**Kick-off: running humanoid robot, 10 a year**

University and company teams enter road races for humanoid robots. They write their own running control but rarely have a workshop to build a body. We will sell them that body: an electric running humanoid, without head or hands, that a team can programme, race, drop and race again.

What it must do:
- Run on dry asphalt at 10 km/h, in air of up to 30 °C.
- Take twice its own weight on one foot, at landing and at push-off.
- Run 0.7 hours on one charge, from 48 V, at an average draw of 1100 W.
- Stand between 1.5 and 1.85 m tall, as the race class demands.
- Weigh 55 kg ready to run, so that two handlers can lift it.

It will fall, mostly forward and at speed. The electronics in the torso should then see no more than 10 g on average while it stops.

Handlers run beside it. They must be able to cut the power to every joint, both at the robot and from a distance. One person must be able to change the battery at the roadside in five minutes, with one hand tool.

It has to fit what the teams already use: ordinary running shoes, size 44, and chargers with an XT60 connector.

This is a premium product. Low mass and quick repair come before cost, but we don't spend where neither gains.

We are a precision machine shop. Ten robots a year will not pay for a mould or a die, and two fitters assemble everything by hand. Motors, gears and bearings should be types that we can buy.

Please come back with a layout, the loads in each joint, and an honest list of what is still weak.

**Design reasoning**

## What one running step asks of each joint

The target is 55 kg, but my estimates for the links add up to about 63 kg. I size the joints for 63 kg: 618 N standing, 1.24 kN at twice body weight.

| Axis | Worst need | Rated / peak, N m |
|---|---|---|
| Hip roll | one-leg stand, 618 N × 0.16 m = 99 N m; landing 198 | 100 / 295 |
| Hip pitch | foot 150 mm ahead, 1.24 kN × 0.15 m = 186 | 100 / 295 |
| Knee | bent 45°, 1.24 kN × 0.4 m × sin 22.5° = 190 | 100 / 295 |
| Ankle | force at the foot plate's tip, 1.24 kN × 0.14 m = 173 | 80 / 200 |
| Hip yaw, waist | planted shoe twisting, 1.24 kN × 0.8 × 0.07 m = 69 | 44 / 130 |
| Shoulder, elbow | 1.7 kg arm held out, 17 N × 0.28 m = 5 | 9 / 27 |

For speed, the swinging knee folds 90° in about 0.22 s. That is 410°/s on average and 640°/s at the peak of a sine. The knee drive gives 780°/s.

This makes 17 axes: five a leg, three an arm, and a waist that turns the shoulders against the hips.

## Four drives round one hip

| Question | Chosen | Alternative, and why it loses |
|---|---|---|
| Hip | yaw, roll and pitch axes meet in one point | drives stacked one under another: 122 mm flanges put the roll and pitch axes at least 122 mm apart |
| Knee drive | at the hip, with a rod | at the knee: 1.6 kg of bought parts alone, × 0.4² m² = 0.26 kg m² more to swing |
| Cooling | water at hip roll, hip pitch and knee | air: the same motor is good for only 80 N m, and hip roll needs 99 |
| Fall | deep foam and two hoops | foam close to the skin: 0.9 m of drop at 10 g needs 90 mm of crush, more than a thin layer has |
| Skin | printed nylon | moulded: ten sets a year don't pay for the mould |

Yaw stands above the hip centre, roll behind it, pitch inside and knee outside. The two pitch drives stand back to back. Each ends 150 mm from its hip centre, so hips 320 mm apart leave 20 mm between their caps.

## One drive, two motor lengths

All eleven leg and waist drives share one plan: a 100 mm frameless motor, a two-stage planetary set and a 60 × 90 × 13 crossed-roller bearing at the output.

- Long motor: 4.4 N m × 25 × 0.92 = 101 N m rated. 3250 rpm / 25 gives 780°/s.
- Short motor, for waist and yaw: 2.4 × 20 × 0.92 = 44 N m.

The output takes six M6 screws and two 5 mm pins on a 48 mm circle. The ankle's long motor has no jacket, and its driver holds it to 200 N m. The arms use six bought 57 mm actuators.

## Rods to knee and ankle

Crank, rod and shin lever form a parallelogram of 48 mm radius, so the knee follows its drive one to one over 0 to 145°. At both ends the lever shrinks to 48 × cos 72.5° = 14.4 mm, and peak torque puts 295 / 0.01443 = 20.4 kN into the rod. Therefore:

- both rod pins are 16 mm and lie in two cheeks;
- the crank has a second bearing in the thigh's tub;
- the knee turns in two roller bearings of 26 kN static rating. Each sees about 11 kN.

The ankle drive sits 122 mm below the knee and works the foot through a 55 mm parallelogram. Its worst rod force is 200 / 0.0382 = 5.2 kN, with the toes 30° down.

## A torso that lands on its chest

Two 3 mm frame plates stand 124 mm apart, joined by milled plates and six braced webs. Battery and boards sit between and on them. A foam stack 155 mm deep lands first, and two 14 mm hoops guard the upper chest. The foam's front stands 100 mm ahead of the hoops, so in a flat landing it crushes by 100 mm before they touch: 0.9 / 0.1 = 9 g. Hoops that reach 20 mm further forward would leave only 80 mm, and 0.9 / 0.08 = 11 g. Six foam pads guard thighs and shins.

For work under power, the robot hangs from a hoist by a loop of 6 mm cord. The loop comes out of the roof behind the stop button, and is too short to reach it. Inside, it goes round a 14 mm bar between the frame plates. The robot's 618 N bend this bar with 16 N m, which makes 60 MPa, a quarter of its yield strength.

## Pieces without moulds

| Family | Material | Process, and what it asks |
|---|---|---|
| Pelvis, hip brackets, thighs, shins, feet, cranks, rods | 7075-T6 | milled; the deep thigh pockets have 8.5 mm corners for a long cutter |
| Drive housings, flanges, rotor shafts | 7075-T6 | turned, then drilled and milled |
| Drive covers, water jackets, hang bar | 6061-T6 | turned, then drilled and milled |
| Frame plates and webs | 6061-T6 | laser-cut; tabs locate them without a fixture |
| Level plates, arm forks | 6061-T6 | milled |
| Cooling cage | 5052-H32 sheet, 6061-T6 bars | laser-cut, sawn |
| Crash hoops | 6061-T4 | bent rod |
| Knee pins | 42CrMo4 | turned |
| Shell, drive caps, shoulder cones | PA12 | powder-printed |
| Upper arms; forearms | 6061-T6; PVC | sawn tube |
| Pads | foam | sawn |
| Baffles, cord grips | EPDM | laser-cut |

Bought: motors, gear sets, bearings, arm actuators, battery, computer, pump, radiator and shoes. The foot plate, 200 × 54 mm, is laced into a size 44 shoe.

## Power, leads and water

The 840 Wh pack feeds a power board with thirteen fused outlets for the drives. Each leg drive has its own cable, and each arm has one chain. Cables loop outside the joints, with slack for the whole range. A stop button and a radio relay lie in series with the contactor's coil, so either one cuts all drives. A charging lead with an XT60 plug hangs from the upper chest.

Water flows at 4 l/min through six jackets side by side. Even if it took the whole 1100 W, it would warm by only 1100 / (0.067 × 4186) = 4 K.

## Building and repair

Each drive is built and closed on the bench. Then the robot grows outward from the pelvis: drives, hip brackets, thighs with knee and shin, torso frame with its cables, shell, cage, arms, hoses and chest pads.

For a battery change, two M4 screws free the left flank's panels. A thumb screw frees the pack, which slides out on rails at different heights, so it goes back only one way round.

## Check against the brief

| Target | Verdict |
|---|---|
| 1.5 to 1.85 m tall | met: 1.67 m over the stop button |
| 55 kg | missed: estimated 63 kg; 8 kg must come off the made and the bought parts together, once the strength of the made ones is worked out, and until then three people lift it, 21 kg each |
| Twice body weight on one foot | drives have the torque (ankle closest, 173 of 200 N m); structure to be tested |
| 10 km/h | the knee's speed suffices on paper, 640 of 780°/s; the other joints' speeds have to be worked out; to be tested |
| 0.7 h at 1100 W | not shown yet: 840 / 1100 = 0.76 h is nominal, and 770 Wh, 92% of the pack, must really come out; its yield under load and with age, and the real draw, are to be tested, and a pack that gives less must grow |
| Air at 30 °C | to be tested |
| 10 g in a fall | about 9 g estimated in a flat landing, 0.9 / 0.1, if the foam resists evenly all the way; its grade has yet to be chosen for that; to be tested |
| Power cut at the robot and from a distance | met as wired: button and radio each open the contactor that feeds all 17 drives; the radio's reach, and a stop when its signal is lost, are to be tested |
| Battery change, one tool, five minutes | one hex key: met; the time, with the coolant hoses held aside, is to be tested |
| Size 44 shoes, XT60 charger | met: the shoe takes the 200 × 54 mm foot plate, and the charging lead ends in an XT60 |
| No moulds or dies | met |
| Quick repair | each leg drive is a closed unit on ten M4 and six M6 screws; the time to swap one, and what a fall breaks, are to be tested |
| Cost | not costed |

The trade-offs, three of which can't stay as they are:
- At 63 kg, hip roll has almost no margin on its continuous rating: 99 of 100 N m. That stays open until the 8 kg are off, which brings it to 86 N m.
- There are no brakes, so a power cut drops the robot. The drivers must then short the motor windings, so that the legs fold slowly. As their own supply is cut too, what keeps that short closed has to be worked out, and the fall tested. The robot can still topple, so it hangs from its loop, without slack, while people work on it under power.
- There are no end stops either. The controller must hold all ranges and keep the legs apart. Toe-out ends at 35°, because a roll drive meets the other, straight leg at about 54°, and the other roll drive at about 41° if both legs toe out (180 × sin 41° + 56 × cos 41° = 160 mm, half the hips' spacing). As teams write that controller, the driver boards must hold each range too, by limits that teams can't change and that are still to be written. The knee, whose lever is gone 17.5° past either end, still needs solid stops, the bent one short of 145°, where the rod clears the knee pin by only 0.7 mm; their impact load has to be worked out.
- Past about 90° of forward hip pitch, the thigh pads press on the pelvis.
- The outside cable loops are exposed in a fall.

The model that follows still lacks the means to keep the windings shorted and the knee stops, and is still 8 kg too heavy. All three hold up its release, and so do the driver boards' limits until they are written.

design.py (build123d, millimetres) builds the pieces and their assembly, and ends with product, the parts list, where each made piece names the folder of its shop programs. Its other words: bodies: what moves as one, the first standing still; joins: how the copies of a body hold; joints: a tree, each at 0 in the pose drawn; loops: pins that close a linkage; couples: gears, screws, belts and cables; cables: drawn only; order: each copy with the way it comes from, and how far; show: about six seconds of the product at work; yearly: how many are made in a year; spec: the ratings, loads, sizes and flows of such a product; drives: what moves each axis; balances: it walks, flies, swims or balances. Part 1 of 4:

FILE: design.py
"""Each link has its own frame: as the robot stands, x points forward, y to its left and z up.
Left pieces are drawn, with +y outward; right ones are their mirror images."""

import functools
import math
from bisect import bisect
from collections import defaultdict
from contextlib import contextmanager
from itertools import accumulate
from types import SimpleNamespace

from build123d import *


# Skeleton, from the middle between the hips
HIP_Y, THIGH, SHIN = 160, 400, 400
SHOULDER_Y, SHOULDER_Z, UPPER_ARM, FOREARM = 255, 690, 300, 260

LIE, HIP_HEIGHT = (-71, 36.5, 68), 226.6
POSE = {
    "waist": -13,
    "right hip yaw": -13, "right hip roll": -16.5, "right hip pitch": 39, "right knee": 70.5, "right ankle": 24,
    "left hip yaw": -10.5, "left hip roll": 7.5, "left hip pitch": 27.5, "left knee": 44, "left ankle": -42,
    "right shoulder pitch": 78, "right shoulder roll": -76, "right elbow": -93.5,
    "left shoulder pitch": 98, "left shoulder roll": 18, "left elbow": 54,
}
# Ranges of the left side from the standing pose; pitch counts backward, roll outward
# The roll drives would meet each other at 41 degrees of toe-out on both sides
# The knee drive would meet the yaw plate at 35 degrees of outward roll, and the elbow's forks each other at 133
# Past 90 degrees forward, the foam pads that are taped to the thighs press on the pelvis
RANGES = {"waist": (-45, 45), "hip yaw": (-60, 35), "hip roll": (-30, 30), "hip pitch": (-120, 45), "knee": (0, 145), "ankle": (-45, 30),
          "shoulder pitch": (-120, 120), "shoulder roll": (-10, 110), "elbow": (-130, 60)}

# Metric screws: pitch, clearance hole, counterbore, head diameter, key (ISO 4762)
METRIC = {3: (0.5, 3.4, 6, 5.5, 2.5), 4: (0.7, 4.5, 8, 7, 3), 5: (0.8, 5.5, 10, 8.5, 4), 6: (1, 6.6, 11, 10, 5), 8: (1.25, 9, 15, 13, 6), 10: (1.5, 11, 18, 16, 8)}
LEAD_IN, PRESS, BOND = 0.5, 0.02, 0.06  # chamfer; interference of a pressed seat, play of a bonded one
RELIEF = 0.2  # the gap that lets screws clamp a bearing's ring
BUSH_OVER, SEAL_OVER = 0.04, 0.2  # bushes and shaft seals are sold larger than their bores
SLIP = 0.02  # play of a pin or a bearing's ring that is pushed in by hand
KEEPER, KEEPER_OFF, PIN_FLOAT = (5.3, 15, 0, 1.2), 4.5, 0.3  # washer ISO 7093 that laps over a pivot pin, its screw's distance from the pin, the pin's end play

# Leg drive; z = 0 is the mounting face, and the output points to +z
FLANGE_D, FLANGE_T, BODY_D, HOUSING_L = 122, 12, 110, 71
MOUNT_PCD, MOUNT_SCREWS, MOUNT_T, MOUNT_GRIP = 114, 10, 10, 5.5
OUTPUT_D, OUTPUT_Z, OUTPUT_PCD, OUTPUT_PILOT, OUTPUT_GRIP, DRIVE_PIN = 68, 14, 48, 2, 5, 5
OUTPUT_WELL, FLANGE_WELL, FLANGE_WELL_PCD = 36, (8, 10), 111  # they save weight
CROSS_ROLLER, CROSS_ROLLER_Z, JOURNAL_Z = (60, 90, 13), -1, -7  # CRBH 6013
CLAMP_D, CLAMP_T, CLAMP_PCD, SEAL_D = 104, 4, 97, 76
GEAR_D, GEAR_Z, GEAR_PIN_PCD, GEAR_SHIELD = 98, (-17, -37.5), 83, 0.4
GEAR_MODULE, RING_TEETH, SECOND_SUN_TEETH, FIRST_SUN_TEETH = 0.75, 120, 30, {"Long": 30, "Short": 40}  # gears are drawn at their pitch circles
SECOND_STAGE_Z, SECOND_STAGE_W, SPIDER_Z, FIRST_STAGE_Z, MESH_GAP = -19, {"Long": 11, "Short": 6}, (-31, -33), (-33.5, -37), 0.1
SUN_NECK, SUN_STEM, SUN_SEAT, SUN_END = 18, 10, -44, -52
SUN_DOG, DOG_SLOT_L, DOG_PLAY = (6, 3), 24, 0.1  # width and depth of the sun's driving dog
STATOR_D, STATOR_BORE, STATOR_Z, WINDING = 100, 76, -43, 4
MAGNET_D, MAGNET_BORE = 75, 66
STACK = {"Long": 22, "Short": 12}
RATIO = {motor: (1 + RING_TEETH // teeth) * (1 + RING_TEETH // SECOND_SUN_TEETH) for motor, teeth in FIRST_SUN_TEETH.items()}  # 5 x 5 and 4 x 5
FRONT_BEARING, FRONT_BEARING_Z = (15, 28, 7), -58  # 6902
REAR_BEARING, REAR_BEARING_Z = (12, 21, 5), -68  # 6801
WAVE_WASHER = (18.4, 20.8, 0.8)  # bore, outside, fitted height
SHAFT_END, SHAFT_BORE, ROTOR_WEB = -71, 5, 4
ROD_D, ROD_Z, ROD_SEAT, ROD_BUSH = 4, (-20.5, -72), 12, (5.5, 4)  # the output encoder's rod
CODE_RING, CODE_RING_Z, ENCODER_WELL = (18, 26), (-71, -72.5), (32, -70)  # the rotor encoder's magnet, and its room in the cover
COVER_Z, COVER_SPIGOT, COVER_PCD, COVER_HUB, COVER_FOOT = -74, 1, 105, 32, (38, -68)
JACKET_D, JACKET_Z, JACKET_STEP = 122, (-22, -65), (116, -42)
CHANNEL_Z, CHANNEL_D, O_RING_LEAD = (-29, -58), 104, 0.6
O_RING_CORD, O_RING_Z, O_RING_GROOVE = 2, (-25.5, -61.5), (113.3, 2.6)
PORTS, PORT_FACE, PORT_SPOT = [(-8, -35), (8, -35)], 59.2, 11  # places (y, z), and the spot faces on which the nipples seal
PAD_T, BOARD_T, BOARD_L, BOARD_W, BOARD_R = 0.5, 1.6, 92, 54, 51
BOARD_HOLES = [(x, y) for x in (-30, 30) for y in (-23, 23)]
PHASE_X, PHASE_YS, PHASE_PIN, MOTOR_SOCKET = -41, (-13, 0, 13), 3, (6, 32, 8)
THERMISTOR_YS, THERMISTOR_PIN = (5.25, 7.75), 0.8
SOCKET_X, SOCKET, SOCKET_PITCH = 40, (18, 34, 8), 7.2  # the poles of an XT60
SOCKET_HOLE, PHASE_HOLE, THERMISTOR_HOLE, CODE_TRACK_R = 2.7, PHASE_PIN + 0.4, THERMISTOR_PIN + 0.4, 13.5  # on the driver board
CAP_W, CAP_R, CAP_H, CAP_WALL = 60, 54, 16, 1.8

# Pelvis and hip brackets
PELVIS_Z, CUP_D, CUP_BORE, PELVIS_BAR, PELVIS_WALL = (118, 200), 130, 123, 46, 3.5
FLUTES, FLUTE_W, FLUTE_L, FLUTE_DEEP = (-75, -50, -12, 12, 50, 75), 8.5, 28, 2
MANIFOLD, MANIFOLD_X, MANIFOLD_Z, MANIFOLD_SCREWS = (24, 150, 26), -74, 180, (-22, 22)
GALLERY_Z, BRANCHES = 3, (-58, -40, -8, 8, 40, 58)
YAW_MOUNT = PELVIS_Z[0] + MOUNT_T
WAIST_MOUNT = PELVIS_Z[1] - MOUNT_T
YAW_TOP = YAW_MOUNT - OUTPUT_Z + OUTPUT_PILOT
ROLL_MOUNT, PITCH_MOUNT, CHEEK_T, RING_R = -106, 60, 16, 66
YAW_NOSE_R, YAW_W, YAW_T, YAW_HEEL_T, REBATE = 42, 108, 12, 20, 4
YAW_ROWS, YAW_SCREWS, CHEEK_LIP, ROLL_SCREWS = (-105, -87), range(-35, 36, 14), (-80, 14), (-30, -10, 10, 30)  # lip: its front, its height
CHEEK_RIB_H, CHEEK_RIB_FOOT, CHEEK_RIB_Y = 21, -20, (25, 36)  # at the head the ribs stand close enough to pass the waist drive's cap
CHEEK_HEAD, CHEEK_WEB, CHEEK_POCKET_R = 20, 4, 6.5
ROLL_R, ROLL_T, ROLL_LIP = 40, 14, 5
ROLL_BACK = ROLL_MOUNT + OUTPUT_Z - OUTPUT_PILOT

# Thigh and knee; the thigh hangs from the hip along -z
THIGH_HALF, CHEEK_Y, THIGH_WALL, THIGH_SKIN, THIGH_R, KNEE_R = 48, 28, 3, 2.5, 65, 33
THIGH_SLOTS, THIGH_SLOT_X, THIGH_SLOT = (-266, -147), 32, (100, 21)
FRONT_BOSSES, HIP_BOSSES, BACK_BOSSES, BOSS_R = (-338, -196, -40), (50, 125, 180), [(-4.5, -197), (0.5, -306)], 4.5
THIGH_DOWELS = [(-7, -110), (-0.5, -255)]
THIGH_PINHOLES = [(-1, -343), (53, -340), (54, -187), (56, -36)]
TUB_POCKET, COVER_POCKET = (1.5, -90), (-10.5, -69.5)  # where each half's thin skin begins
THIGH_CLIPS, CLIP_Y, CLIP = (-140, -235, -325), 38, (12, 14, 8)
FRONT_WALL_END, BACK_WALL_END, KNEE_MOUNT = -358, -325, 40
KNEE_BEARING, KNEE_COLLAR, KNEE_CAP_D, KNEE_SEAL, KNEE_CAP_SCREWS = (20, 42, 16), 29, 28, (37, 4), (-5, 5)  # roller bearing SL18 3004
V_RING, V_RING_LIP = (27, 35, 3.5), (39, 6.8)  # VA 30: its body's free bore, outside and width; its lip's diameter and reach
# At both ends of the range the knee's peak torque puts 20 kN into the rod; every pin of the linkage lies in two cheeks
KNEE_CRANK, KNEE_LEVER_ANGLE, KNEE_ROD, KNEE_SLOT = 48, 17.5, (20, 20, 13), 10.2  # rod: width, thickness, radius of its eyes
KNEE_ROD_BACK, KNEE_ROD_FLUTE, KNEE_ROD_WEB, KNEE_ROD_SCOOP = 8, 11, 5, 60
KNEE_ROD_PIN, KNEE_ROD_BUSH, CRANK_CHEEK_T = (16, 40), 18, 10
CRANK_SLEEVE, CRANK_SLEEVE_Y, CRANK_BUSH = (20, 25, 16), -29, (28, 15)  # the crank's second bearing, in the thigh's tub
CUTTER_R = 8.5  # inside corners of the deep pockets

# Shin, ankle and foot
SHIN_HALF, SHIN_HUB_R, SHIN_RING_R, SHIN_BORE, SHIN_WEB, SHIN_RIM = 22, 24, 64, 86, 1.5, 3.5
ANKLE_DRIVE_Z, ANKLE_MOUNT, BEAM_TOP, BEAM_END = -122, 10, (-24, 35, -170), (-20, 25, -331)
SHIN_WINDOWS, SHIN_WINDOW = (-230, -286), (40, 17)
FORK_HALF, FORK_SLOT, FORK_R, FORK_ROOT = 30, 15.1, 19, -341
RING_WELL = (8, 29)  # wells that lighten the shin's ring from under the drive
KNEE_SLOT_ENDS, HEAD_POCKET = (-36, -18), (-55, -39)  # the slot's end behind and ahead of the knee pin
ANKLE_CRANK, ANKLE_LEVER_ANGLE, ANKLE_ROD_Y, DOG_LEG = 55, -16, 41, (105, 215)
ANKLE_ROD, ANKLE_EYES, ANKLE_EYE_T = (15, 16), (14, 11), 11  # the shank's width and thickness; radius of the upper and lower eye
ANKLE_SLEEVE, ANKLE_PIN, ANKLE_PIN_Y, FOOT_ROD_PIN = (15, 18, 12), (12, 50), -24, (10, 26)
FOOT_X, FOOT_HALF, FOOT_Z, TONGUE_HALF, FOOT_SLOT = (-60, 140), 27, (-46, -42), 14, 6
FOOT_HOLES = [(-31, -34, 9), (-13, -27, 20), (11, -27, 18), (34, -29, 13), (76, -29, 13)]
SOLE_Z, THROAT, OUTSOLE_EDGE = -75, (-66, 84, 34), [(98, -60), (82, -28), (104, -2), (82, 24), (98, 60)]
SHOE_ROWS = [(-88, -40, 40, -75, 12, (3.4, 5), -44), (-36, -42, 43, -75, 5, (3.5, 6), -50), (10, -38, 43, -75, 8, (3.5, 6), -52), (60, -42, 47, -75, 12, (3, 5), -54),
             (108, -53, 51, -75, -7, (2.5, 4), -54), (138, -53, 49, -74, -17, (2.4, 3.4), -52), (210, -52, 46, -72, -20, (2.4, 3), -47)]

# Foam: thickness, width, length
LEG_PAD, THIGH_PADS_Z = (50, 80, 150), (-120, -153)
STACK_AT, STACK_LEAN, STACK_BEVEL, STACK_T = (160, 362), 16.5, 22.6, 54
STACK_DEEP, STACK_FLAT, STACK_HALF, NOSE_ROOT = 155, 95, 140, 88
CHEST_BAR_Z, CHEST_BAR_Y, CHEST_BACK = 440, (80, 135), 120
CHEST_BAR = [(CHEST_BACK + 2, CHEST_BAR_Z), (177, CHEST_BAR_Z), (235, 678), (182, 691)]

# Torso frame
FRAME_X, FRAME_T, PLATE_T = 62, 3, 10
TENON, TENON_RELIEF, TAB_W, TAB_PLAY = (12, 5), 6.5, 14, 0.2  # the milled plates stand in the sheets by tenons, and the webs by tabs
WAIST_Z = WAIST_MOUNT + OUTPUT_Z - OUTPUT_PILOT
SHELF_Z, DECK_Z, WAIST_HALF, SHELF_HALF, DECK_HALF = 360, 606, 60, 88, 128
SHELF_TIP, DECK_TIP, SEAM_SCREW_X = 112, 158, 8
# Level plates: height, screws, tenons
FRAME_ROWS = [(WAIST_Z + PLATE_T / 2, (-45, 0, 45), (-22, 22)), (SHELF_Z, (-72, 72), (0,)), (DECK_Z, (-112, -58, 58, 112), (0,))]
# Braced webs between front and back plate take the load of a fall: inner face, heights that part the bays, tabs
WEBS = {"Waist web": (35, (214, 353), (260, 335)), "Dock web": (110, (380, 432, 472, 598), (400, 470, 575)),
        "Hatch web": (110, (477, 598), (495, 575)), "Hoop web": (57, (613, 742), (645, 715))}
WEB_T, WEB_BAR = 2.5, 9
# The robot hangs by a cord round a bar between the frame plates; the cord's upper bend stands over a slot in the roof
HANG_BAR, HANG_X, HANG_Z, SLING, SLING_TOP, SLING_SLOT = 14, -25, 738.5, 6, 792, (34, 12)
SHOULDER_PLATE_Y, SHOULDER_PLATE_T, SHOULDER_PLATE_H, SHOULDER_SCREWS = 145, 10, 64, (-20, 20)
# Where the legs' and the waist's cables leave the torso: x, y, diameter
CORD_GRIP_Z, CORD_GRIP_T, CORD_HOLES = 238, 6, {"hip yaw": (-34, 78, 5), "hip pitch": (-12, 81, 7), "knee": (10, 86, 7), "waist": (32, 78, 5),
                                                "hip roll": (-23, 68, 7), "ankle": (21, 72, 5)}
# The battery slides in on two rails through the left flank, until it plugs into its socket and stops on the dock web; a thumb screw locks it
BATTERY, BATTERY_NOSE, BATTERY_LOCK, HANDLE_Z = (106, 216, 110), 8, (0, 92), (80, 95)
RAIL, RAIL_Z, RAIL_PLAY, RAIL_SCREWS = (12, 208, 10), {1: 385, -1: 404}, 0.4, (-60, 60)  # the front rail lies lower, so the pack goes in one way round only
DOCK_AT, DOCK_NOSE, DOCK_BODY, DOCK_EAR, DOCK_SCREWS = (20, 452), (36, 16, 16), (40, 24, 14), 5.5, (-25, 25)
DOCK_POLES, DOCK_PIN = (-9, 9), (7, 12)  # the two power contacts; the small ones are left off
# Bought units on the frame plates: size across, up and deep, height of the middle, holes
UNITS = {"Computer": ((104, 90, 34), 430, [(y, z) for y in (-43, 43) for z in (-36, 36)]),
         "Converter": ((74, 56, 26), 308, [(-30, 0), (30, 0)]),
         "Inertial unit": ((40, 26, 14), 246, [(-15, 0), (15, 0)]),
         "Radio receiver": ((48, 30, 12), 672, [(-18, 0), (18, 0)]),
         "Contactor": ((66, 44, 36), 300, [(-26, 0), (26, 0)]),
         "Brake resistor": ((66, 48, 24), 660, [(-20, 0), (20, 0)])}
POWER_BOARD, POWER_Z, POWER_STANDOFF = (150, 132), 455, 12
POWER_HOLES = [(s * x, y) for s in (-1, 1) for x, y in ((62, -40), (27, 25), (24, 60))] + [(0, -38)]
# Its outlets, as places along the lower edge and along the sides, and its terminals
# The brake resistor's outlet lies opposite the waist's
LOWER_OUTLETS, SIDE_OUTLETS, OUTLET_H = {"hip pitch": 15, "knee": 39}, {"hip roll": -14, "ankle": 5, "hip yaw": 23, "arm": 39, "waist": 55}, 4
PLUS_TERMINAL, MINUS_TERMINAL, CAN_HEADER = (0, -16), (0, 14), (0, 59)
FUSE_PEG, FUSE_INSET, FUSE_ASIDE, CAN_INSET = 2.4, 28.1, 4, 25.5  # behind each outlet, its fuse holder and its CAN socket stand side by side
LARGE_OUTLETS = ("hip pitch", "knee", "hip roll", "ankle")

# Torso shell: height, half width, back, chest
SHELL = [(222, 101, -108, 116), (300, 113, -112, 118), (400, 132, -114, 122), (500, 154, -115, 131), (600, 168, -115, 140), (680, 170, -113, 143),
         (720, 170, -104, 135), (745, 170, -88, 119), (762, 168, -68, 98), (775, 162, -38, 64)]
SHELL_WALL, SHELL_CORNER, SEAM = 2, 52, 0.2
SHELL_SPLIT = 450  # each half is printed in two lengths
FLANK_HALF, FLANK_TOP, FLANK_R, FLANK_T, FLANK_PLAY = 70, 505, 58, 3.2, 0.4
FLANK_LAP, LEDGE_W, THICK_WALL, FLANK_RIB = 8, 6, 6, (3, 10, 250, 494)  # rib: width, depth, from, to
SHELL_FEET, BUMPERS = [(-40, 232), (40, 232)], [(-22, 352), (22, 352)]
CONE_R, CONE_Y, CONE_TOP_R, VENT_PITCH = 68, (158, 169), 32, 9
CONE_LEAD, CONE_SLOT = 45, (18, 10)  # passes the arm's lead with its plug on
BACK_PINHOLES = [(x, z) for x in (-93, -78) for z in (360, 430, 500)]
BACK_POCKETS, BACK_POCKET_W, BACK_POCKET_AT = (608, 654), 16, (-84, 149)  # heights, width, and the inner corner (x, y)
TRACKER, TRACKER_AT, TRACKER_TILT, TRACKER_TURN = (24, 74, 11), (50, -159.5, 527), 10.5, -42
HOOP_D, HOOP_Y, HOOP_Z, HOOP_X, HOOP_R = 14, 50, (625, 735), 232, 45
BUTTON_AT, BUTTON_D, SWITCH_AT, SWITCH_D = (24, 40, 776), 22, (24, -40, 776), 16
GROMMET_AT, GROMMET_TILT, GROMMET_D = (114, -112, 753), 45, 14
PLUG_AT, PLUG_HANGS = (238, -74, 706), (27, 6, -12)

# Cage on the back
CAGE_X, CAGE_HALF, CAGE_Z, CAGE_T = (-255, -120), 162, (513, 758), 2
CAGE_BAR, CAGE_FLOOR_X, POST_Y, POST_Z, POST_D = 10, -132, 100, (535, 700), 14
BACK_BARS, STRIP_Z, STRIP_DEEP, LID_Z = (523, 606, 650, 734), 517, 52, 752
CAGE_WINDOWS = [(-176, 566, 46, 56), (-184, 694, 66, 57)]
FLOOR_TABS, TIE_SLOTS = (560, 600, 640, 675, 730), [(-156, 740), (-241, 692)]
RADIATOR, RADIATOR_LIFT, FAN = (276, 116, 30), 5, (116, 25)
PUMP_AT, PUMP_FEET, TANK = (-207, 0, 570), [(-15, -22), (-15, 22), (-100, 0)], (60, 125)
PUMP_OUTLET, NOZZLE_Y, CAGE_LEAD = 18, 128, (30, 585)
FILLER_Y, FILLER = 108, (14, 20)  # neck and cap on top of the radiator, where the loop is filled and its air gathers
INLET_FAN, INLET_FAN_AT, FAN_PITCH = (80, 20), (-201, 52), 71.5

# Arms; a joint's axis is y, its inner fork stands on +z and its outer fork on -z
ACTUATOR_D, ACTUATOR_L, ACTUATOR_OUTPUT, CASE_PCD, HUB_PCD = 57, 56, 35, 48, 27
ACTUATOR_SOCKET = -42
ARM_PILOT, ARM_DOWEL, ARM_SLEEVE, ARM_SHIM, IDLER_SINK = (16, 2), (3, 16, 5), (9, 12, 10), 0.5, 1  # dowel: diameter, length, depth in the output
ARM_CHEEK, ARM_GAP, INNER_R, INNER_HALF, INNER_BASE = 5, 1, 29.5, 21, (42, 48)
OUTER_R, OUTER_HALF, OUTER_BASE = 19, 21, (50, 56)
TUBE_D, TUBE_WALL, SPIGOT_L, TUBE_SCREW, SHOULDER_BOSS = 40, 2, 24, 12, 6
IDLER_BEARING, IDLER_FLANGE = (15, 24, 5), 3  # 6802


# Lofted skins

def section(x, y0, y1, z0, z1, n, mid, slope, side):
    """The outline across X at x: y0 to y1 wide at height mid, z0 to z1 high. n: 2 an ellipse, 3 full, 6 nearly square; (above, below) if they differ. Both halves lean in from mid by slope, the draft."""
    y, half, edges = (y0 + y1) / 2, (y1 - y0) / 2, []
    for high, power in zip((z1 - mid, z0 - mid), n if isinstance(n, tuple) else (n, n)):
        if abs(high) < 1e-6:
            edges.append(Edge.make_line((x, y1, mid), (x, y0, mid)))
            continue
        lean = min(slope * abs(high), 0.6 * half)
        turns = [k * math.pi / 400 for k in range(401)]
        rise = [abs(math.sin(t)) ** (2 / power) if 0 < k < 400 else 0 for k, t in enumerate(turns)]
        fine = [Vector(x, y + (half - lean * r) * math.copysign(abs(math.cos(t)) ** (2 / power), math.cos(t)), mid + high * r) for t, r in zip(turns, rise)]
        run = [0, *accumulate((b - a).length for a, b in zip(fine, fine[1:]))]
        spots = [(bisect(run, s := run[-1] * k / 12) - 1, s) for k in range(1, 12)]
        points = [fine[0], *(fine[i] + (fine[i + 1] - fine[i]) * ((s - run[i]) / (run[i + 1] - run[i])) for i, s in spots), fine[-1]]
        ways = [Vector(0, -lean, way * high).normalized() * (run[-1] / 12) for way in (1, -1)]
        edges.append(Edge.make_spline(points, ways, parameters=list(range(13)), scale=False))
    return Wire([edges[side < 0], Edge.make_line((x, y0, mid), (x, y1, mid))] if side else edges)


def rounded(s, depth, how):
    """Rows that close the end s over depth: a "dome", a barrel about "y" or "z" (which narrows at its tip, for draft), or "flat" with an edge of that radius."""
    x, y0, y1, z0, z1, n, mid = s
    y, out = (y0 + y1) / 2, []
    for f in (0.12, 0.2, 0.3, 0.4, 0.5, 0.6, 0.7, 0.8, 0.87, 0.93, 0.97, 0.99, 1):
        fy, fz = {"dome": (f, f), "y": (1, f), "z": (f, 1 - (1 - f) ** 4 * 1.3), "flat": (1, 1)}[how]
        edge = abs(depth) * (1 - f) * (how == "flat")
        out.append((x + depth * (1 - math.sqrt(1 - f * f)), y + (y0 - y) * fy + edge, y + (y1 - y) * fy - edge, mid + (z0 - mid) * fz + edge, mid + (z1 - mid) * fz - edge, n, mid))
    return out


def even(rows):
    """Rows at even steps, on curves that pass through the given ones and never overshoot them: a loft through uneven sections bulges."""
    flat = [(*r[:5], *(r[5] if isinstance(r[5], tuple) else (r[5], r[5])), r[6]) for r in rows]
    steps = [math.hypot(b[0] - a[0], max(abs(v - u) for u, v in zip(a[1:5], b[1:5]))) for a, b in zip(flat, flat[1:])]
    rates = [[(v - u) / h for u, v in zip(a, b)] for a, b, h in zip(flat, flat[1:], steps)]
    slopes = [rates[0], *([2 * p * q / (p + q) if p * q > 0 else 0 for p, q in zip(a, b)] for a, b in zip(rates, rates[1:])), rates[-1]]
    out, count = [], min(max(round(sum(steps) / 15), 20), 40)
    for i in range(count):
        s, k = i * sum(steps) / (count - 1), 0
        while k < len(steps) - 1 and s > steps[k]:
            s, k = s - steps[k], k + 1
        t, h = s / steps[k], steps[k]
        r = [(1 + 2 * t) * (1 - t) ** 2 * a + t * (1 - t) ** 2 * h * p + t * t * (3 - 2 * t) * b + t * t * (t - 1) * h * q for a, b, p, q in zip(flat[k], flat[k + 1], slopes[k], slopes[k + 1])]
        out.append((*r[:5], (r[5], r[6]), r[7]))
    return out


def laid(rows, wall, start, end, past):
    rows = [(*r[:5], r[5] if len(r) > 5 else 2.5, r[6] if len(r) > 6 else (r[3] + r[4]) / 2) for r in rows]
    if wall:
        slope = lambda k, i: (rows[min(k + 1, len(rows) - 1)][i] - rows[max(k - 1, 0)][i]) / (rows[min(k + 1, len(rows) - 1)][0] - rows[max(k - 1, 0)][0])
        rows = [(r[0], *(r[i] + wall * math.hypot(1, slope(k, i)) * (1 if i % 2 else -1) for i in range(1, 5)), *r[5:]) for k, r in enumerate(rows)]
    for way, how in ((1, start), (-1, end)):
        first, rest = (rows[0], rows[1:]) if way > 0 else (rows[-1], rows[-2::-1])
        first = (first[0] + way * (wall if how else -past * bool(wall)), *first[1:])
        rows = ((rounded(first, way * max(how[0] - wall, 1), how[1]) if how else [first]) + rest)[::way]
    return even(rows)


def body(rows, wall=0.0, start=None, end=None, side=0, past=1.0, draft=1.5, at=Plane.XY):
    """A smooth solid along X through rows (x, y0, y1, z0, z1, n, mid); n and mid may be left off; mid = z0 (a flat bottom) is for solid bodies with square or dome ends only.
    start, end: (depth, "dome", "y", "z" or "flat") closes that end inside the first or last x, round or with an edge radius, and the next row lies further in than depth; None cuts it square and leaves it open.
    With wall: the room inside, which runs past an open end. side: 1 or -1 gives only what lies above or below mid; a room then reaches 1 past it, so that a half shell is the one less the other. at: where X, Y and Z lie."""
    rows = [(*r[:6], r[6] - side * bool(wall)) for r in laid(rows, wall, start, end, past)]
    near = [(rows[max(k - 1, 0)], rows[min(k + 1, len(rows) - 1)]) for k in range(len(rows))]
    steep = [min(math.hypot(1, max(abs(b[1] - a[1]), abs(b[2] - a[2])) / (b[0] - a[0])), 4) for a, b in near]
    return Solid.make_loft([at * section(*r, math.tan(math.radians(draft)) * s, side) for r, s in zip(rows, steep)])


# Sketches and features that many pieces share

ADD, CUT, KEEP = Mode.ADD, Mode.SUBTRACT, Mode.INTERSECT
# A sketch's two coordinates are (y, z) along X, (x, z) along Y and (x, y) along Z
SKETCH_PLANES = {"X": (Plane.YZ, 1), "Y": (Plane.XZ, -1), "Z": (Plane.XY, 1)}


def polar(radius, angle):
    return radius * math.cos(math.radians(angle)), radius * math.sin(math.radians(angle))


def circle_of(diameter, count, start=0, about=(0, 0)):
    """Places evenly spaced on a pitch circle."""
    return [(about[0] + u, about[1] + v) for u, v in (polar(diameter / 2, start + 360 * k / count) for k in range(count))]


def discs(diameter, places=((0, 0),)):
    with BuildSketch() as sketch:
        with Locations(*places):
            Circle(diameter / 2)
    return sketch.sketch


def rect(u0, u1, v0, v1, radius=0):
    with BuildSketch() as sketch:
        with Locations(((u0 + u1) / 2, (v0 + v1) / 2)):
            RectangleRounded(abs(u1 - u0), abs(v1 - v0), radius) if radius else Rectangle(abs(u1 - u0), abs(v1 - v0))
    return sketch.sketch


def slots(length, width, places, angle=0):
    with BuildSketch() as sketch:
        with Locations(*places):
            SlotOverall(length, width, rotation=angle)
    return sketch.sketch


def polygon(*corners):
    turning = sum(a[0] * b[1] - a[1] * b[0] for a, b in zip(corners, corners[1:] + corners[:1]))
    with BuildSketch() as sketch:
        Polygon(*(corners if turning > 0 else corners[::-1]), align=None)
    return sketch.sketch


def belt(*wheels):
    """The outline of a belt laid anticlockwise round circles (u, v, r); one with a negative r presses it in."""
    spans = []
    for (u0, v0, r0), (u1, v1, r1) in zip(wheels, wheels[1:] + wheels[:1]):
        normal = math.degrees(math.atan2(v1 - v0, u1 - u0) - math.acos((r0 - r1) / math.hypot(u1 - u0, v1 - v0)))
        spans.append((Vector(u0, v0) + Vector(*polar(r0, normal)), Vector(u1, v1) + Vector(*polar(r1, normal))))
    edges = []
    for (start, end), (following, _) in zip(spans, spans[1:] + spans[:1]):
        edges += [Edge.make_line(start, end), Edge.make_tangent_arc(end, (end - start).normalized(), following)]
    return Sketch([Face(Wire(edges))])


def filleted(sketch, radius, hollow):
    """The sketch with its sharp corners rounded: the hollow ones, or else the proud ones."""
    faces = []
    for face in sketch.faces():
        corners = []
        for corner in face.vertices():
            at = Vector(corner)
            ways = [edge % 0 if (edge @ 0 - at).length < 1e-4 else -(edge % 1) for edge in face.edges() if min((edge @ t - at).length for t in (0, 1)) < 1e-4]
            if len(ways) == 2 and (ways[0] + ways[1]).length > 0.02 and face.is_inside(at + (ways[0] + ways[1]).normalized() * 0.2) != hollow:
                corners.append(corner)
        faces.append(face.fillet_2d(radius, corners))
    return Sketch(faces)


def blended(sketch, radius):
    return filleted(sketch, radius, hollow=True)


def softened(sketch, radius):
    return filleted(sketch, radius, hollow=False)


def prism(sketch, axis, start, end, mode=ADD):
    """Extrudes a sketch between two coordinates along an axis."""
    plane, way = SKETCH_PLANES[axis]
    return extrude(plane.offset(way * start) * sketch, amount=abs(end - start), dir=plane.z_dir * math.copysign(1, way * (end - start)), mode=mode)


def holes(diameter, places, axis, start, end):
    prism(discs(diameter, places), axis, start, end, CUT)


def tapped(size, places, axis, face, depth):
    """Blind threads; the core hole runs three pitches further. A negative depth goes against the axis."""
    pitch = METRIC[size][0]
    holes(size, places, axis, face, face + depth)
    holes(round(size - pitch, 1), places, axis, face, face + depth + math.copysign(3 * pitch, depth))


def counterbored(size, places, axis, mouth, seat, end):
    holes(METRIC[size][1], places, axis, mouth, end)
    holes(METRIC[size][2], places, axis, mouth, seat)


def section_of(corners):
    """Corners (diameter, z) or (diameter, z, chamfer) of a turned section, as points (radius, z)."""
    points = []
    for before, corner, after in zip(corners[-1:] + corners[:-1], corners, corners[1:] + corners[:1]):
        here = Vector(corner[0] / 2, corner[1])
        if len(corner) == 2:
            points.append(here)
        else:
            points += [here + (Vector(other[0] / 2, other[1]) - here).normalized() * corner[2] for other in (before, after)]
    return [(round(p.X, 4), round(p.Y, 4)) for p in points]


def turned(corners, mode=ADD):
    return revolve(Plane.XZ * polygon(*section_of(corners)), Axis.Z, mode=mode)


def ring(bore, outside, z0, z1, edge=0):
    """The section of a plain ring, with or without chamfers."""
    return [(d, z, edge) if edge and d else (d, z) for d, z in ((bore, z0), (outside, z0), (outside, z1), (bore, z1))]


MOUNT_HOLES = circle_of(MOUNT_PCD, MOUNT_SCREWS, 90)
OUTPUT_HOLES, PIN_HOLES = circle_of(OUTPUT_PCD, 6), circle_of(OUTPUT_PCD, 2, 90)
CLAMP_HOLES, COVER_HOLES, GEAR_PINS = circle_of(CLAMP_PCD, 8), circle_of(COVER_PCD, 4, 45), circle_of(GEAR_PIN_PCD, 4, 45)
CASE_HOLES, HUB_HOLES, IDLER_HOLES = circle_of(CASE_PCD, 4, 45), circle_of(HUB_PCD, 6), circle_of(HUB_PCD, 3, 90)


def between_screws(diameter):
    """Two places between each pair of a leg drive's mounting screws."""
    return [place for third in (1, 2) for place in circle_of(diameter, MOUNT_SCREWS, 90 + third * 120 / MOUNT_SCREWS)]


def moved(places, about):
    return [(u + about[0], v + about[1]) for u, v in places]


def drive_seat(axis, face, way, far, about=(0, 0), bore=CLAMP_D, first_hole=90):
    """Pilot bore and ten counterbored holes for a leg drive whose mounting face lies at face and looks along way."""
    holes(CLAMP_D + 0.05, [about], axis, face, face + way * MOUNT_T)
    holes(bore, [about], axis, face, far)
    counterbored(4, moved(circle_of(MOUNT_PCD, MOUNT_SCREWS, first_hole), about), axis, far, face + way * MOUNT_GRIP, face)


def output_seat(axis, face, way, far, middle=20):
    """Pilot recess, six screw holes and two dowel holes for the output flange of a leg drive."""
    holes(OUTPUT_D + 0.05, [(0, 0)], axis, face - way * OUTPUT_PILOT, face)
    holes(METRIC[6][1], OUTPUT_HOLES, axis, face, far)
    if abs(far - face) > OUTPUT_GRIP:
        holes(METRIC[6][2], OUTPUT_HOLES, axis, far, face + way * OUTPUT_GRIP)
    holes(DRIVE_PIN, PIN_HOLES, axis, face, face + way * min(abs(far - face), 6))
    holes(middle, [(0, 0)], axis, face, far)


def keeper_place(pin, at, toward):
    return moved([polar(pin[0] / 2 + KEEPER_OFF, toward)], at)[0]


def pin_seat(pin, at, toward, axis, face, mouth, slot, far):
    """Takes a pin (diameter, length) in both cheeks of a fork, down to a floor with a knock-out hole.
    The thread of its keeper lies beside it, at the angle toward, in a recess if the mouth lies under the face."""
    (diameter, length), keeper = pin, keeper_place(pin, at, toward)
    if face != mouth:
        prism(belt((*at, diameter / 2 + 2), (*keeper, KEEPER[1] / 2 + 1)), axis, face, mouth, CUT)
    holes(diameter, [at], axis, mouth, mouth + math.copysign(length + PIN_FLOAT, far - mouth))
    holes(diameter - 6, [at], axis, mouth, far)
    holes(5, [keeper], axis, mouth, slot)


# Standard parts

def make_screw(size, length):
    _, _, _, head, key = METRIC[size]
    with BuildPart() as screw:
        turned([(0, -length), (size, -length, 0.12 * size), (size, 0), (head, 0), (head, size, 0.1 * size), (0, size)])
        prism(polygon(*circle_of(key / math.cos(math.pi / 6), 6)), "Z", size, 0.45 * size, CUT)
    return screw.part


def make_pivot_pin(diameter, length):
    """z = 0 is the end that its keeper covers."""
    with BuildPart() as pin:
        turned(ring(0, diameter - SLIP, -length, 0, 0.8))
    return pin.part


def make_thumb_screw():
    """DIN 464 M6 x 16."""
    with BuildPart() as screw:
        turned([(0, -16), (6, -16, 0.7), (6, 0), (12, 0), (12, 10), (24, 10, 0.5), (24, 15, 0.5), (0, 15)])
    return screw.part


PIN_WASHER = (6.6, 22, 0, 2)  # ISO 7094


def make_ring(bore, outside, z0, z1, edge=0):
    """Seals, bushes, magnets and dowels."""
    with BuildPart() as piece:
        turned(ring(bore, outside, z0, z1, edge))
    return piece.part


def make_bearing_ring(size, outer):
    """One ring of a bearing; the rolling parts and seals count to the outer one, and reach into the inner one's race."""
    bore, outside, width = size
    split = bore + 0.32 * (outside - bore)
    race = [(split, 0.35 * width), (split - 1.2, 0.35 * width), (split - 1.2, 0.65 * width), (split, 0.65 * width)]
    with BuildPart() as piece:
        if outer:
            lip = outside - 0.3 * (outside - bore)
            rolling = [(d + 0.2, z + math.copysign(0.05, width / 2 - z)) for d, z in race[::-1]]
            turned([(lip, 0), (outside, 0, 0.3), (outside, width, 0.3), (lip, width), (lip, width - 0.3), (split + 0.2, width - 0.3), *rolling, (split + 0.2, 0.3), (lip, 0.3)])
        else:
            turned([(bore, 0, 0.3), (split, 0), *race, (split, width), (bore, width, 0.3)])
    return piece.part


def make_o_ring():
    """As it lies squeezed between housing and jacket."""
    with BuildPart() as seal:
        with BuildSketch(Plane.XZ):
            with Locations((BODY_D / 2 + O_RING_CORD / 2 - 0.2, 0)):
                Circle(O_RING_CORD / 2)
        revolve(axis=Axis.Z)
    return seal.part


def make_v_ring():
    """Its body is stretched over the collar, and its lip presses on the bearing's outer ring."""
    (bore, outside, width), (tip, reach) = V_RING, V_RING_LIP
    with BuildPart() as seal:
        turned([(bore, 0), (outside, 0), (outside, width), (outside - 2, width), (tip, reach - 1.2), (tip - 2, reach), (bore, width)])
    return seal.part


def make_flanged_bush():
    with BuildPart() as bush:
        turned([(12, -12), (14 + BUSH_OVER, -12, 0.4), (14 + BUSH_OVER, 0), (20, 0), (20, 1), (12, 1)])
    return bush.part


def make_hose_nipple(thread, hose_bore):
    """Screw-in barb; z = 0 under its hexagon."""
    with BuildPart() as nipple:
        prism(polygon(*circle_of(thread + 4, 6)), "Z", 0, 4)
        turned([(0, -thread), (thread, -thread, 0.4), (thread, 2), (hose_bore, 2), (hose_bore, 9), (hose_bore + 1, 9), (hose_bore, NIPPLE_TIP), (0, NIPPLE_TIP)])
        holes(min(hose_bore - 1.4, 0.6 * thread), [(0, 0)], "Z", -thread, NIPPLE_TIP)
    return nipple.part


NIPPLE_TIP = 14


def make_port_plug():
    with BuildPart() as plug:
        turned([(0, -10), (10, -10, 0.5), (10, 0), (15, 0), (15, 2, 0.5), (0, 2)])
        prism(polygon(*circle_of(5.8, 6)), "Z", 2, -3, CUT)
    return plug.part


def make_standoff():
    with BuildPart() as standoff:
        prism(polygon(*circle_of(6.3, 6)), "Z", 0, POWER_STANDOFF)
        holes(3, [(0, 0)], "Z", 0, POWER_STANDOFF)
    return standoff.part


# Leg drive: eleven alike, with a short motor at waist and hip yaw, and a water jacket at hip roll, hip pitch and knee

BEARING_SEAT_Z = CROSS_ROLLER_Z - CROSS_ROLLER[2]
HOUSING_SECTION = [(CROSS_ROLLER[1], 0, LEAD_IN), (FLANGE_D, 0, LEAD_IN), (FLANGE_D, -FLANGE_T, LEAD_IN), (BODY_D + 2, -FLANGE_T), (BODY_D + 2, JACKET_Z[0]), (BODY_D, JACKET_Z[0]),
                   (BODY_D, -HOUSING_L, O_RING_LEAD), (STATOR_D, -HOUSING_L, 0.3), (STATOR_D, STATOR_Z), (GEAR_D, STATOR_Z, 0.3), (GEAR_D, GEAR_Z[0]), (SEAL_D, GEAR_Z[0]),
                   (SEAL_D, BEARING_SEAT_Z), (CROSS_ROLLER[1], BEARING_SEAT_Z)]
CLAMP_SECTION = [(SEAL_D, CLAMP_T, 0.3), (CLAMP_D, CLAMP_T, LEAD_IN), (CLAMP_D, RELIEF), (CROSS_ROLLER[1] - 0.04, RELIEF), (CROSS_ROLLER[1] - 0.04, CROSS_ROLLER_Z, 0.3),
                 (SEAL_D + 5, CROSS_ROLLER_Z), (SEAL_D + 5, 0), (SEAL_D, 0)]
OUTPUT_SECTION = [(OUTPUT_WELL, OUTPUT_Z, LEAD_IN), (OUTPUT_D, OUTPUT_Z, LEAD_IN), (OUTPUT_D, CROSS_ROLLER_Z), (CROSS_ROLLER[0], CROSS_ROLLER_Z), (CROSS_ROLLER[0], JOURNAL_Z + RELIEF, LEAD_IN),
                  (METRIC[6][1], JOURNAL_Z + RELIEF), (METRIC[6][1], JOURNAL_Z + 5), (OUTPUT_WELL, JOURNAL_Z + 5)]
ROTOR_FRONT, FRONT_JOURNAL, REAR_JOURNAL = STATOR_Z + 1.5, FRONT_BEARING[0] - SLIP, REAR_BEARING[0] - SLIP
SHAFT_SECTION = [(SUN_STEM, SUN_SEAT, LEAD_IN), (MAGNET_BORE - 3, SUN_SEAT), (MAGNET_BORE - 3, ROTOR_FRONT, 0.3), (MAGNET_BORE + 3, ROTOR_FRONT), (MAGNET_BORE + 3, STATOR_Z),
                 (MAGNET_BORE - BOND, STATOR_Z), (MAGNET_BORE - BOND, STATOR_Z - ROTOR_WEB, 0.3),
                 (18, STATOR_Z - ROTOR_WEB), (18, FRONT_BEARING_Z + FRONT_BEARING[2]), (FRONT_JOURNAL, FRONT_BEARING_Z + FRONT_BEARING[2]),
                 (FRONT_JOURNAL, REAR_BEARING_Z + REAR_BEARING[2], LEAD_IN), (REAR_JOURNAL, REAR_BEARING_Z + REAR_BEARING[2]), (REAR_JOURNAL, SHAFT_END, LEAD_IN),
                 (ROD_BUSH[0], SHAFT_END), (ROD_BUSH[0], SHAFT_END + ROD_BUSH[1]), (SHAFT_BORE, SHAFT_END + ROD_BUSH[1]), (SHAFT_BORE, SUN_END - 1), (SUN_STEM, SUN_END - 1)]
COVER_INSIDE = COVER_SPIGOT - HOUSING_L
FRONT_SEAT, REAR_SEAT, WASHER_Z = FRONT_BEARING[1] + SLIP, REAR_BEARING[1] + SLIP, REAR_BEARING_Z - WAVE_WASHER[2]
COVER_SECTION = [(FRONT_SEAT, FRONT_BEARING_Z + FRONT_BEARING[2], LEAD_IN), (COVER_HUB, FRONT_BEARING_Z + FRONT_BEARING[2]), (COVER_HUB, COVER_FOOT[1]), COVER_FOOT,
                 (COVER_FOOT[0], COVER_INSIDE), (STATOR_D - 0.04, COVER_INSIDE, 0.3), (STATOR_D - 0.04, -HOUSING_L), (BODY_D + 2, -HOUSING_L), (BODY_D + 2, COVER_Z, 0.3),
                 (ENCODER_WELL[0], COVER_Z, 0.3), ENCODER_WELL, (WAVE_WASHER[0], ENCODER_WELL[1]), (WAVE_WASHER[0], WASHER_Z), (REAR_SEAT, WASHER_Z),
                 (REAR_SEAT, REAR_BEARING_Z + REAR_BEARING[2] + 1, LEAD_IN), (25, REAR_BEARING_Z + REAR_BEARING[2] + 1), (25, FRONT_BEARING_Z), (FRONT_SEAT, FRONT_BEARING_Z)]
JACKET_BORE = BODY_D + 0.1
JACKET_GROOVES = [(O_RING_GROOVE[0], z - O_RING_GROOVE[1] / 2, z + O_RING_GROOVE[1] / 2) for z in O_RING_Z]
JACKET_SECTION = [(JACKET_BORE, JACKET_Z[1], LEAD_IN), (JACKET_STEP[0], JACKET_Z[1], LEAD_IN), JACKET_STEP, (JACKET_D, JACKET_STEP[1], LEAD_IN), (JACKET_D, JACKET_Z[0], LEAD_IN),
                  (JACKET_BORE, JACKET_Z[0], LEAD_IN)]
CHANNEL_MIDDLE = sum(CHANNEL_Z) / 2
RING_PITCH_D = GEAR_MODULE * RING_TEETH
PHASE_PINS = [(PHASE_X, y) for y in PHASE_YS]


def make_drive_housing():
    with BuildPart() as housing:
        turned(HOUSING_SECTION)
        tapped(4, MOUNT_HOLES, "Z", 0, -8)
        tapped(3, CLAMP_HOLES, "Z", 0, -7.5)
        holes(FLANGE_WELL[0], between_screws(FLANGE_WELL_PCD), "Z", 0, -FLANGE_WELL[1])
        holes(4.8, GEAR_PINS, "Z", BEARING_SEAT_Z, GEAR_Z[0])
        tapped(3, COVER_HOLES, "Z", -HOUSING_L, 8)
    return housing.part


def make_cooled_housing():
    with BuildPart() as housing:
        add(make_drive_housing())
        (front, back), lead = CHANNEL_Z, O_RING_LEAD
        turned([(CHANNEL_D, back), (BODY_D - 2 * lead, back), (BODY_D + 2 * lead, back - 2 * lead), (BODY_D + 2 * lead, front + 2 * lead), (BODY_D - 2 * lead, front), (CHANNEL_D, front)], CUT)
    return housing.part


def make_bearing_clamp():
    with BuildPart() as clamp:
        turned(CLAMP_SECTION)
        holes(METRIC[3][1], CLAMP_HOLES, "Z", 0, CLAMP_T)
    return clamp.part


def make_output_flange():
    with BuildPart() as flange:
        turned(OUTPUT_SECTION)
        holes(METRIC[6][1], OUTPUT_HOLES, "Z", JOURNAL_Z, OUTPUT_Z)
        holes(DRIVE_PIN, PIN_HOLES, "Z", JOURNAL_Z, OUTPUT_Z)
        holes(9, circle_of(OUTPUT_PCD, 2, 30) + circle_of(OUTPUT_PCD, 2, -30), "Z", JOURNAL_Z, OUTPUT_Z)
    return flange.part


def make_rotor_shaft():
    with BuildPart() as shaft:
        turned(SHAFT_SECTION)
        holes(18, circle_of(42, 6), "Z", ROTOR_FRONT, STATOR_Z - ROTOR_WEB)
        prism(slots(DOG_SLOT_L, SUN_DOG[0], [(0, 0)], 90), "Z", SUN_SEAT, SUN_SEAT - SUN_DOG[1], CUT)
    return shaft.part


def lead_windows():
    """Openings under the board for the motor's terminal block and the socket's pins."""
    return slots(34, 9, [(PHASE_X, 0)], 90) + slots(38, 9, [(SOCKET_X, 0)], 90)


def make_drive_cover():
    with BuildPart() as cover:
        turned(COVER_SECTION)
        holes(METRIC[3][1], COVER_HOLES, "Z", COVER_Z, -HOUSING_L)
        holes(3, BOARD_HOLES, "Z", COVER_Z, COVER_INSIDE)
        prism(lead_windows(), "Z", COVER_Z, COVER_INSIDE, CUT)
    return cover.part


def make_water_jacket():
    with BuildPart() as jacket:
        turned(JACKET_SECTION)
        for diameter, z0, z1 in JACKET_GROOVES:
            turned(ring(0, diameter, z0, z1), CUT)
        holes(PORT_SPOT, PORTS, "X", PORT_FACE, JACKET_D / 2)
        holes(5, PORTS, "X", 0, PORT_FACE)
    return jacket.part


def make_baffle():
    """Shuts the channel between the two ports, so that the water goes all round."""
    with BuildPart() as baffle:
        prism(rect(-3, 3, CHANNEL_Z[1] - CHANNEL_MIDDLE, CHANNEL_Z[0] - CHANNEL_MIDDLE), "Z", 0, (BODY_D - CHANNEL_D) / 2)
    return baffle.part

def make_ring_gear(motor):
    """The ring of both stages, with four driving pins and a grease shield through which the first sun passes."""
    (front, back), mouth = GEAR_Z, GEAR_MODULE * (FIRST_SUN_TEETH[motor] + 4)
    with BuildPart() as gear:
        turned([(SEAL_D, front), (GEAR_D - BOND, front, 0.6), (GEAR_D - BOND, back - GEAR_SHIELD), (mouth, back - GEAR_SHIELD), (mouth, back), (RING_PITCH_D, back),
                (RING_PITCH_D, front - 1.5), (SEAL_D, front - 1.5)])
        prism(discs(4.4, GEAR_PINS), "Z", front, BEARING_SEAT_Z - 0.3)
    return gear.part


def planet_angles(sun_teeth):
    """A planet meshes with sun and ring at as many places as both have teeth; three take the places nearest to even spacing."""
    places = sun_teeth + RING_TEETH
    return [30 + round(k * places / 3) * 360 / places for k in range(3)]


def planets(sun_teeth, root, front, back):
    """Three planets on hollow pins that stand on a carrier's face at root."""
    sun = GEAR_MODULE * sun_teeth
    centres = [polar((RING_PITCH_D + sun) / 4, angle) for angle in planet_angles(sun_teeth)]
    prism(discs(18, centres), "Z", root, front)
    prism(discs((RING_PITCH_D - sun) / 2 - 2 * MESH_GAP, centres), "Z", front, back)
    holes(14, centres, "Z", root, back)
    holes(19, centres, "Z", front - 1, back)


def make_planet_carrier(motor):
    """The output: carrier of the second stage with its planets and two driving pins. Its nose, with a thrust collar for the hollow second sun, holds the encoder's rod."""
    back, web = GEAR_Z[0], JOURNAL_Z - 2
    with BuildPart() as carrier:
        turned([(0, JOURNAL_Z), (CROSS_ROLLER[0], JOURNAL_Z, LEAD_IN), (CROSS_ROLLER[0], BEARING_SEAT_Z), (OUTPUT_D, BEARING_SEAT_Z), (OUTPUT_D, back), (38, back), (38, web),
                (10, web), (10, ROD_Z[0] - ROD_SEAT), (ROD_D, ROD_Z[0] - ROD_SEAT, LEAD_IN), (ROD_D, ROD_Z[0]), (0, ROD_Z[0])])
        prism(discs(SUN_NECK), "Z", back, SECOND_STAGE_Z + RELIEF)
        planets(SECOND_SUN_TEETH, back, SECOND_STAGE_Z, SECOND_STAGE_Z - SECOND_STAGE_W[motor])
        prism(discs(DRIVE_PIN - 0.03, PIN_HOLES), "Z", JOURNAL_Z, OUTPUT_Z + 4)
        holes(6, OUTPUT_HOLES + [(0, 0)], "Z", JOURNAL_Z, back)
    return carrier.part


def make_first_carrier(motor):
    """Carrier of the first stage with its planets, in one with the hollow sun of the second."""
    reach = (RING_PITCH_D + GEAR_MODULE * FIRST_SUN_TEETH[motor]) / 4
    with BuildPart() as carrier:
        prism(discs(GEAR_MODULE * SECOND_SUN_TEETH), "Z", SECOND_STAGE_Z, SPIDER_Z[1])
        for angle in planet_angles(FIRST_SUN_TEETH[motor]):
            prism(slots(reach + 16, 16, [polar(reach / 2, angle)], angle), "Z", *SPIDER_Z)
        planets(FIRST_SUN_TEETH[motor], SPIDER_Z[1], *FIRST_STAGE_Z)
        holes(15, [(0, 0)], "Z", SECOND_STAGE_Z, SPIDER_Z[1])
    return carrier.part


def make_sun_gear(motor):
    """The first sun. Its stem slides into the rotor shaft and can be turned there until the dog drops into its slot."""
    (front, back), sun, stem = FIRST_STAGE_Z, GEAR_MODULE * FIRST_SUN_TEETH[motor], SUN_STEM - 1.5 * SLIP
    dog = (SUN_DOG[0] - DOG_PLAY) / 2
    with BuildPart() as gear:
        turned([(13, front), (sun, front, 0.3), (sun, back), (SUN_NECK, back), (SUN_NECK, SUN_SEAT), (stem, SUN_SEAT), (stem, SUN_END, LEAD_IN), (SHAFT_BORE, SUN_END),
                (SHAFT_BORE, SUN_SEAT + 2), (13, SUN_SEAT + 4)])
        prism(rect(-dog, dog, -SUN_NECK, SUN_NECK) & discs(SUN_NECK) - discs(SUN_STEM - 2), "Z", SUN_SEAT, SUN_SEAT - SUN_DOG[1] + RELIEF)
    return gear.part


def make_stator(stack):
    """Winding and thermistor end in contact pins on a terminal block; the driver board is plugged onto them."""
    with BuildPart() as stator:
        turned(ring(STATOR_BORE, STATOR_D - BOND, STATOR_Z - stack, STATOR_Z))
        turned(ring(STATOR_BORE + 2, STATOR_D - 4, STATOR_Z - stack - WINDING, STATOR_Z + WINDING - 0.5))
        prism(slots(31, 3.8, [(PHASE_X, 0)], 90), "Z", STATOR_Z - stack - WINDING, COVER_Z)
        prism(discs(THERMISTOR_PIN, [(PHASE_X, -y) for y in THERMISTOR_YS]), "Z", COVER_Z, COVER_Z - 6)
        prism(discs(PHASE_PIN, PHASE_PINS), "Z", COVER_Z, COVER_Z - 10)
        chamfer(stator.edges().group_by(Axis.Z)[0], 1)
    return stator.part


def make_encoder_rod():
    """Stands in the output's carrier, runs in a bush at the far end of the rotor shaft, and has its magnet in the tip."""
    with BuildPart() as rod:
        turned(ring(0, ROD_D - 1.5 * SLIP, ROD_Z[1], ROD_Z[0], 0.3))
    return rod.part


def make_encoder_magnet():
    """A ring with as many poles as the motor, on a steel hub that the rotor shaft's rear journal centres."""
    (bore, outside), (back, face) = CODE_RING, CODE_RING_Z
    with BuildPart() as magnet:
        turned([(REAR_JOURNAL + 1.5 * SLIP, REAR_BEARING_Z, 0.3), (14.5, REAR_BEARING_Z), (14.5, back + 0.5), (outside, back + 0.5), (outside, face), (bore, face), (bore, back),
                (REAR_JOURNAL + 1.5 * SLIP, back)])
    return magnet.part


def board_outline():
    return rect(-BOARD_L / 2, BOARD_L / 2, -BOARD_W / 2, BOARD_W / 2) & discs(2 * BOARD_R)


def make_thermal_pad():
    with BuildPart() as pad:
        prism(rect(PHASE_X + 5, SOCKET_X - 5, -BOARD_W / 2, BOARD_W / 2, 2), "Z", 0, PAD_T)
        holes(3.4, BOARD_HOLES, "Z", 0, PAD_T)
        holes(ENCODER_WELL[0], [(0, 0)], "Z", 0, PAD_T)
    return pad.part


def make_driver_board():
    with BuildPart() as board:
        prism(board_outline(), "Z", 0, BOARD_T)
        holes(3.2, BOARD_HOLES, "Z", 0, BOARD_T)
        holes(SOCKET_HOLE, [(SOCKET_X, s * SOCKET_PITCH / 2) for s in (-1, 1)], "Z", 0, BOARD_T)
        holes(PHASE_HOLE, PHASE_PINS, "Z", 0, BOARD_T)
        holes(THERMISTOR_HOLE, [(PHASE_X, y) for y in THERMISTOR_YS], "Z", 0, BOARD_T)
    return board.part


def make_motor_socket():
    """Floating spring contacts, which the motor's pins enter through the board."""
    wide, length, high = MOTOR_SOCKET
    with BuildPart() as socket:
        prism(rect(PHASE_X - wide / 2, PHASE_X + wide / 2, -length / 2, length / 2, 1), "Z", 0, high)
        holes(PHASE_PIN, PHASE_PINS, "Z", 0, high)
        holes(THERMISTOR_PIN, [(PHASE_X, y) for y in THERMISTOR_YS], "Z", 0, high)
    return socket.part


def make_drive_socket():
    """Keyed sockets for power and CAN side by side, with their plugs."""
    with BuildPart() as socket:
        prism(rect(-4, SOCKET[0] - 4, -SOCKET[1] / 2, SOCKET[1] / 2, 1), "Z", 0, SOCKET[2])
        prism(rect(4, SOCKET[0], 8, 9), "Z", 0, SOCKET[2], CUT)
    return socket.part


def make_drive_cap():
    """z = 0 lies on the drive's cover."""
    board_top = PAD_T + BOARD_T
    with BuildPart() as cap:
        prism(softened(rect(-60, 60, -CAP_W / 2, CAP_W / 2) & discs(2 * CAP_R), 4), "Z", 0.2, CAP_H)
        chamfer(cap.edges().group_by(Axis.Z)[-1], 1.2)
        prism(rect(-60, 60, CAP_WALL - CAP_W / 2, CAP_W / 2 - CAP_WALL) & discs(2 * (CAP_R - CAP_WALL)), "Z", 0, CAP_H - CAP_WALL, CUT)
        prism(discs(8.4, BOARD_HOLES), "Z", board_top + 1.5, CAP_H - CAP_WALL)
        prism(discs(6.4, BOARD_HOLES), "Z", board_top, board_top + 1.5)
        counterbored(3, BOARD_HOLES, "Z", CAP_H, CAP_SCREW_SEAT, 0)
        prism(rect(SOCKET_X, 60, -SOCKET[1] / 2 - 0.6, SOCKET[1] / 2 + 0.6), "Z", 0, board_top + SOCKET[2] + 0.6, CUT)
    return cap.part


CAP_SCREW_SEAT = 6


# Pelvis and hips

def make_pelvis():
    bottom, top = PELVIS_Z
    hips, cups = [(0, -HIP_Y), (0, HIP_Y)], [(0, -HIP_Y), (0, 0), (0, HIP_Y)]
    inside = PELVIS_BAR - PELVIS_WALL
    with BuildPart() as pelvis:
        outline = discs(CUP_D, cups) + rect(-PELVIS_BAR, PELVIS_BAR, -HIP_Y, HIP_Y)
        prism(blended(outline, 12), "Z", bottom, top)
        prism(blended(outline + rect(MANIFOLD_X, 0, -30, 30, 3), 12), "Z", MANIFOLD_Z - 16, top)
        holes(CUP_BORE, hips, "Z", YAW_MOUNT, top)
        holes(CUP_BORE, [(0, 0)], "Z", bottom, WAIST_MOUNT)
        for hip in hips:
            drive_seat("Z", YAW_MOUNT, -1, bottom, hip)
        drive_seat("Z", WAIST_MOUNT, 1, top)
        # Wells between the cups save weight
        wells = softened(rect(-inside, inside, -HIP_Y, HIP_Y) - discs(CUP_D, cups), CUTTER_R)
        prism(wells, "Z", bottom, top, CUT)
        prism(softened(rect(-inside, inside, -HIP_Y, HIP_Y) - discs(CUP_D, hips), CUTTER_R), "Z", bottom, WAIST_MOUNT, CUT)
        for side in (-1, 1):
            for angle in FLUTES:
                u, v = polar(CUP_D / 2 - FLUTE_DEEP + FLUTE_W / 2, side * 90 + angle)
                holes(FLUTE_W, [(u, v + side * HIP_Y)], "Z", top - FLUTE_L, top)
        tapped(5, [(y, MANIFOLD_Z - 8) for y in MANIFOLD_SCREWS], "X", MANIFOLD_X, 9)
    return pelvis.part


def make_manifold():
    deep, length, high = MANIFOLD
    with BuildPart() as manifold:
        Box(deep, length, high)
        holes(8.5, [(0, GALLERY_Z)], "Y", -length / 2, length / 2)
        for end in (-1, 1):
            holes(10, [(0, GALLERY_Z)], "Y", end * length / 2, end * (length / 2 - 13))
        holes(5, [(0, y) for y in BRANCHES], "Z", -high / 2, -high / 2 + 8)
        holes(4.2, [(0, y) for y in BRANCHES], "Z", -high / 2, GALLERY_Z)
        holes(METRIC[5][1], [(y, -8) for y in MANIFOLD_SCREWS], "X", -deep / 2, deep / 2)
    return manifold.part


CHEEK_X = (ROLL_MOUNT + MOUNT_T - CHEEK_T, ROLL_MOUNT + MOUNT_T)
CHEEK_TOP = YAW_TOP - YAW_HEEL_T + REBATE
YAW_HOLES = [(x, y) for x in YAW_ROWS for y in YAW_SCREWS]
RING_Y = (PITCH_MOUNT - MOUNT_T, PITCH_MOUNT - MOUNT_T + CHEEK_T)
RING_FOOT = ROLL_BACK + ROLL_T - OUTPUT_PILOT
ROLL_HOLES = [(sum(RING_Y) / 2, z) for z in ROLL_SCREWS]
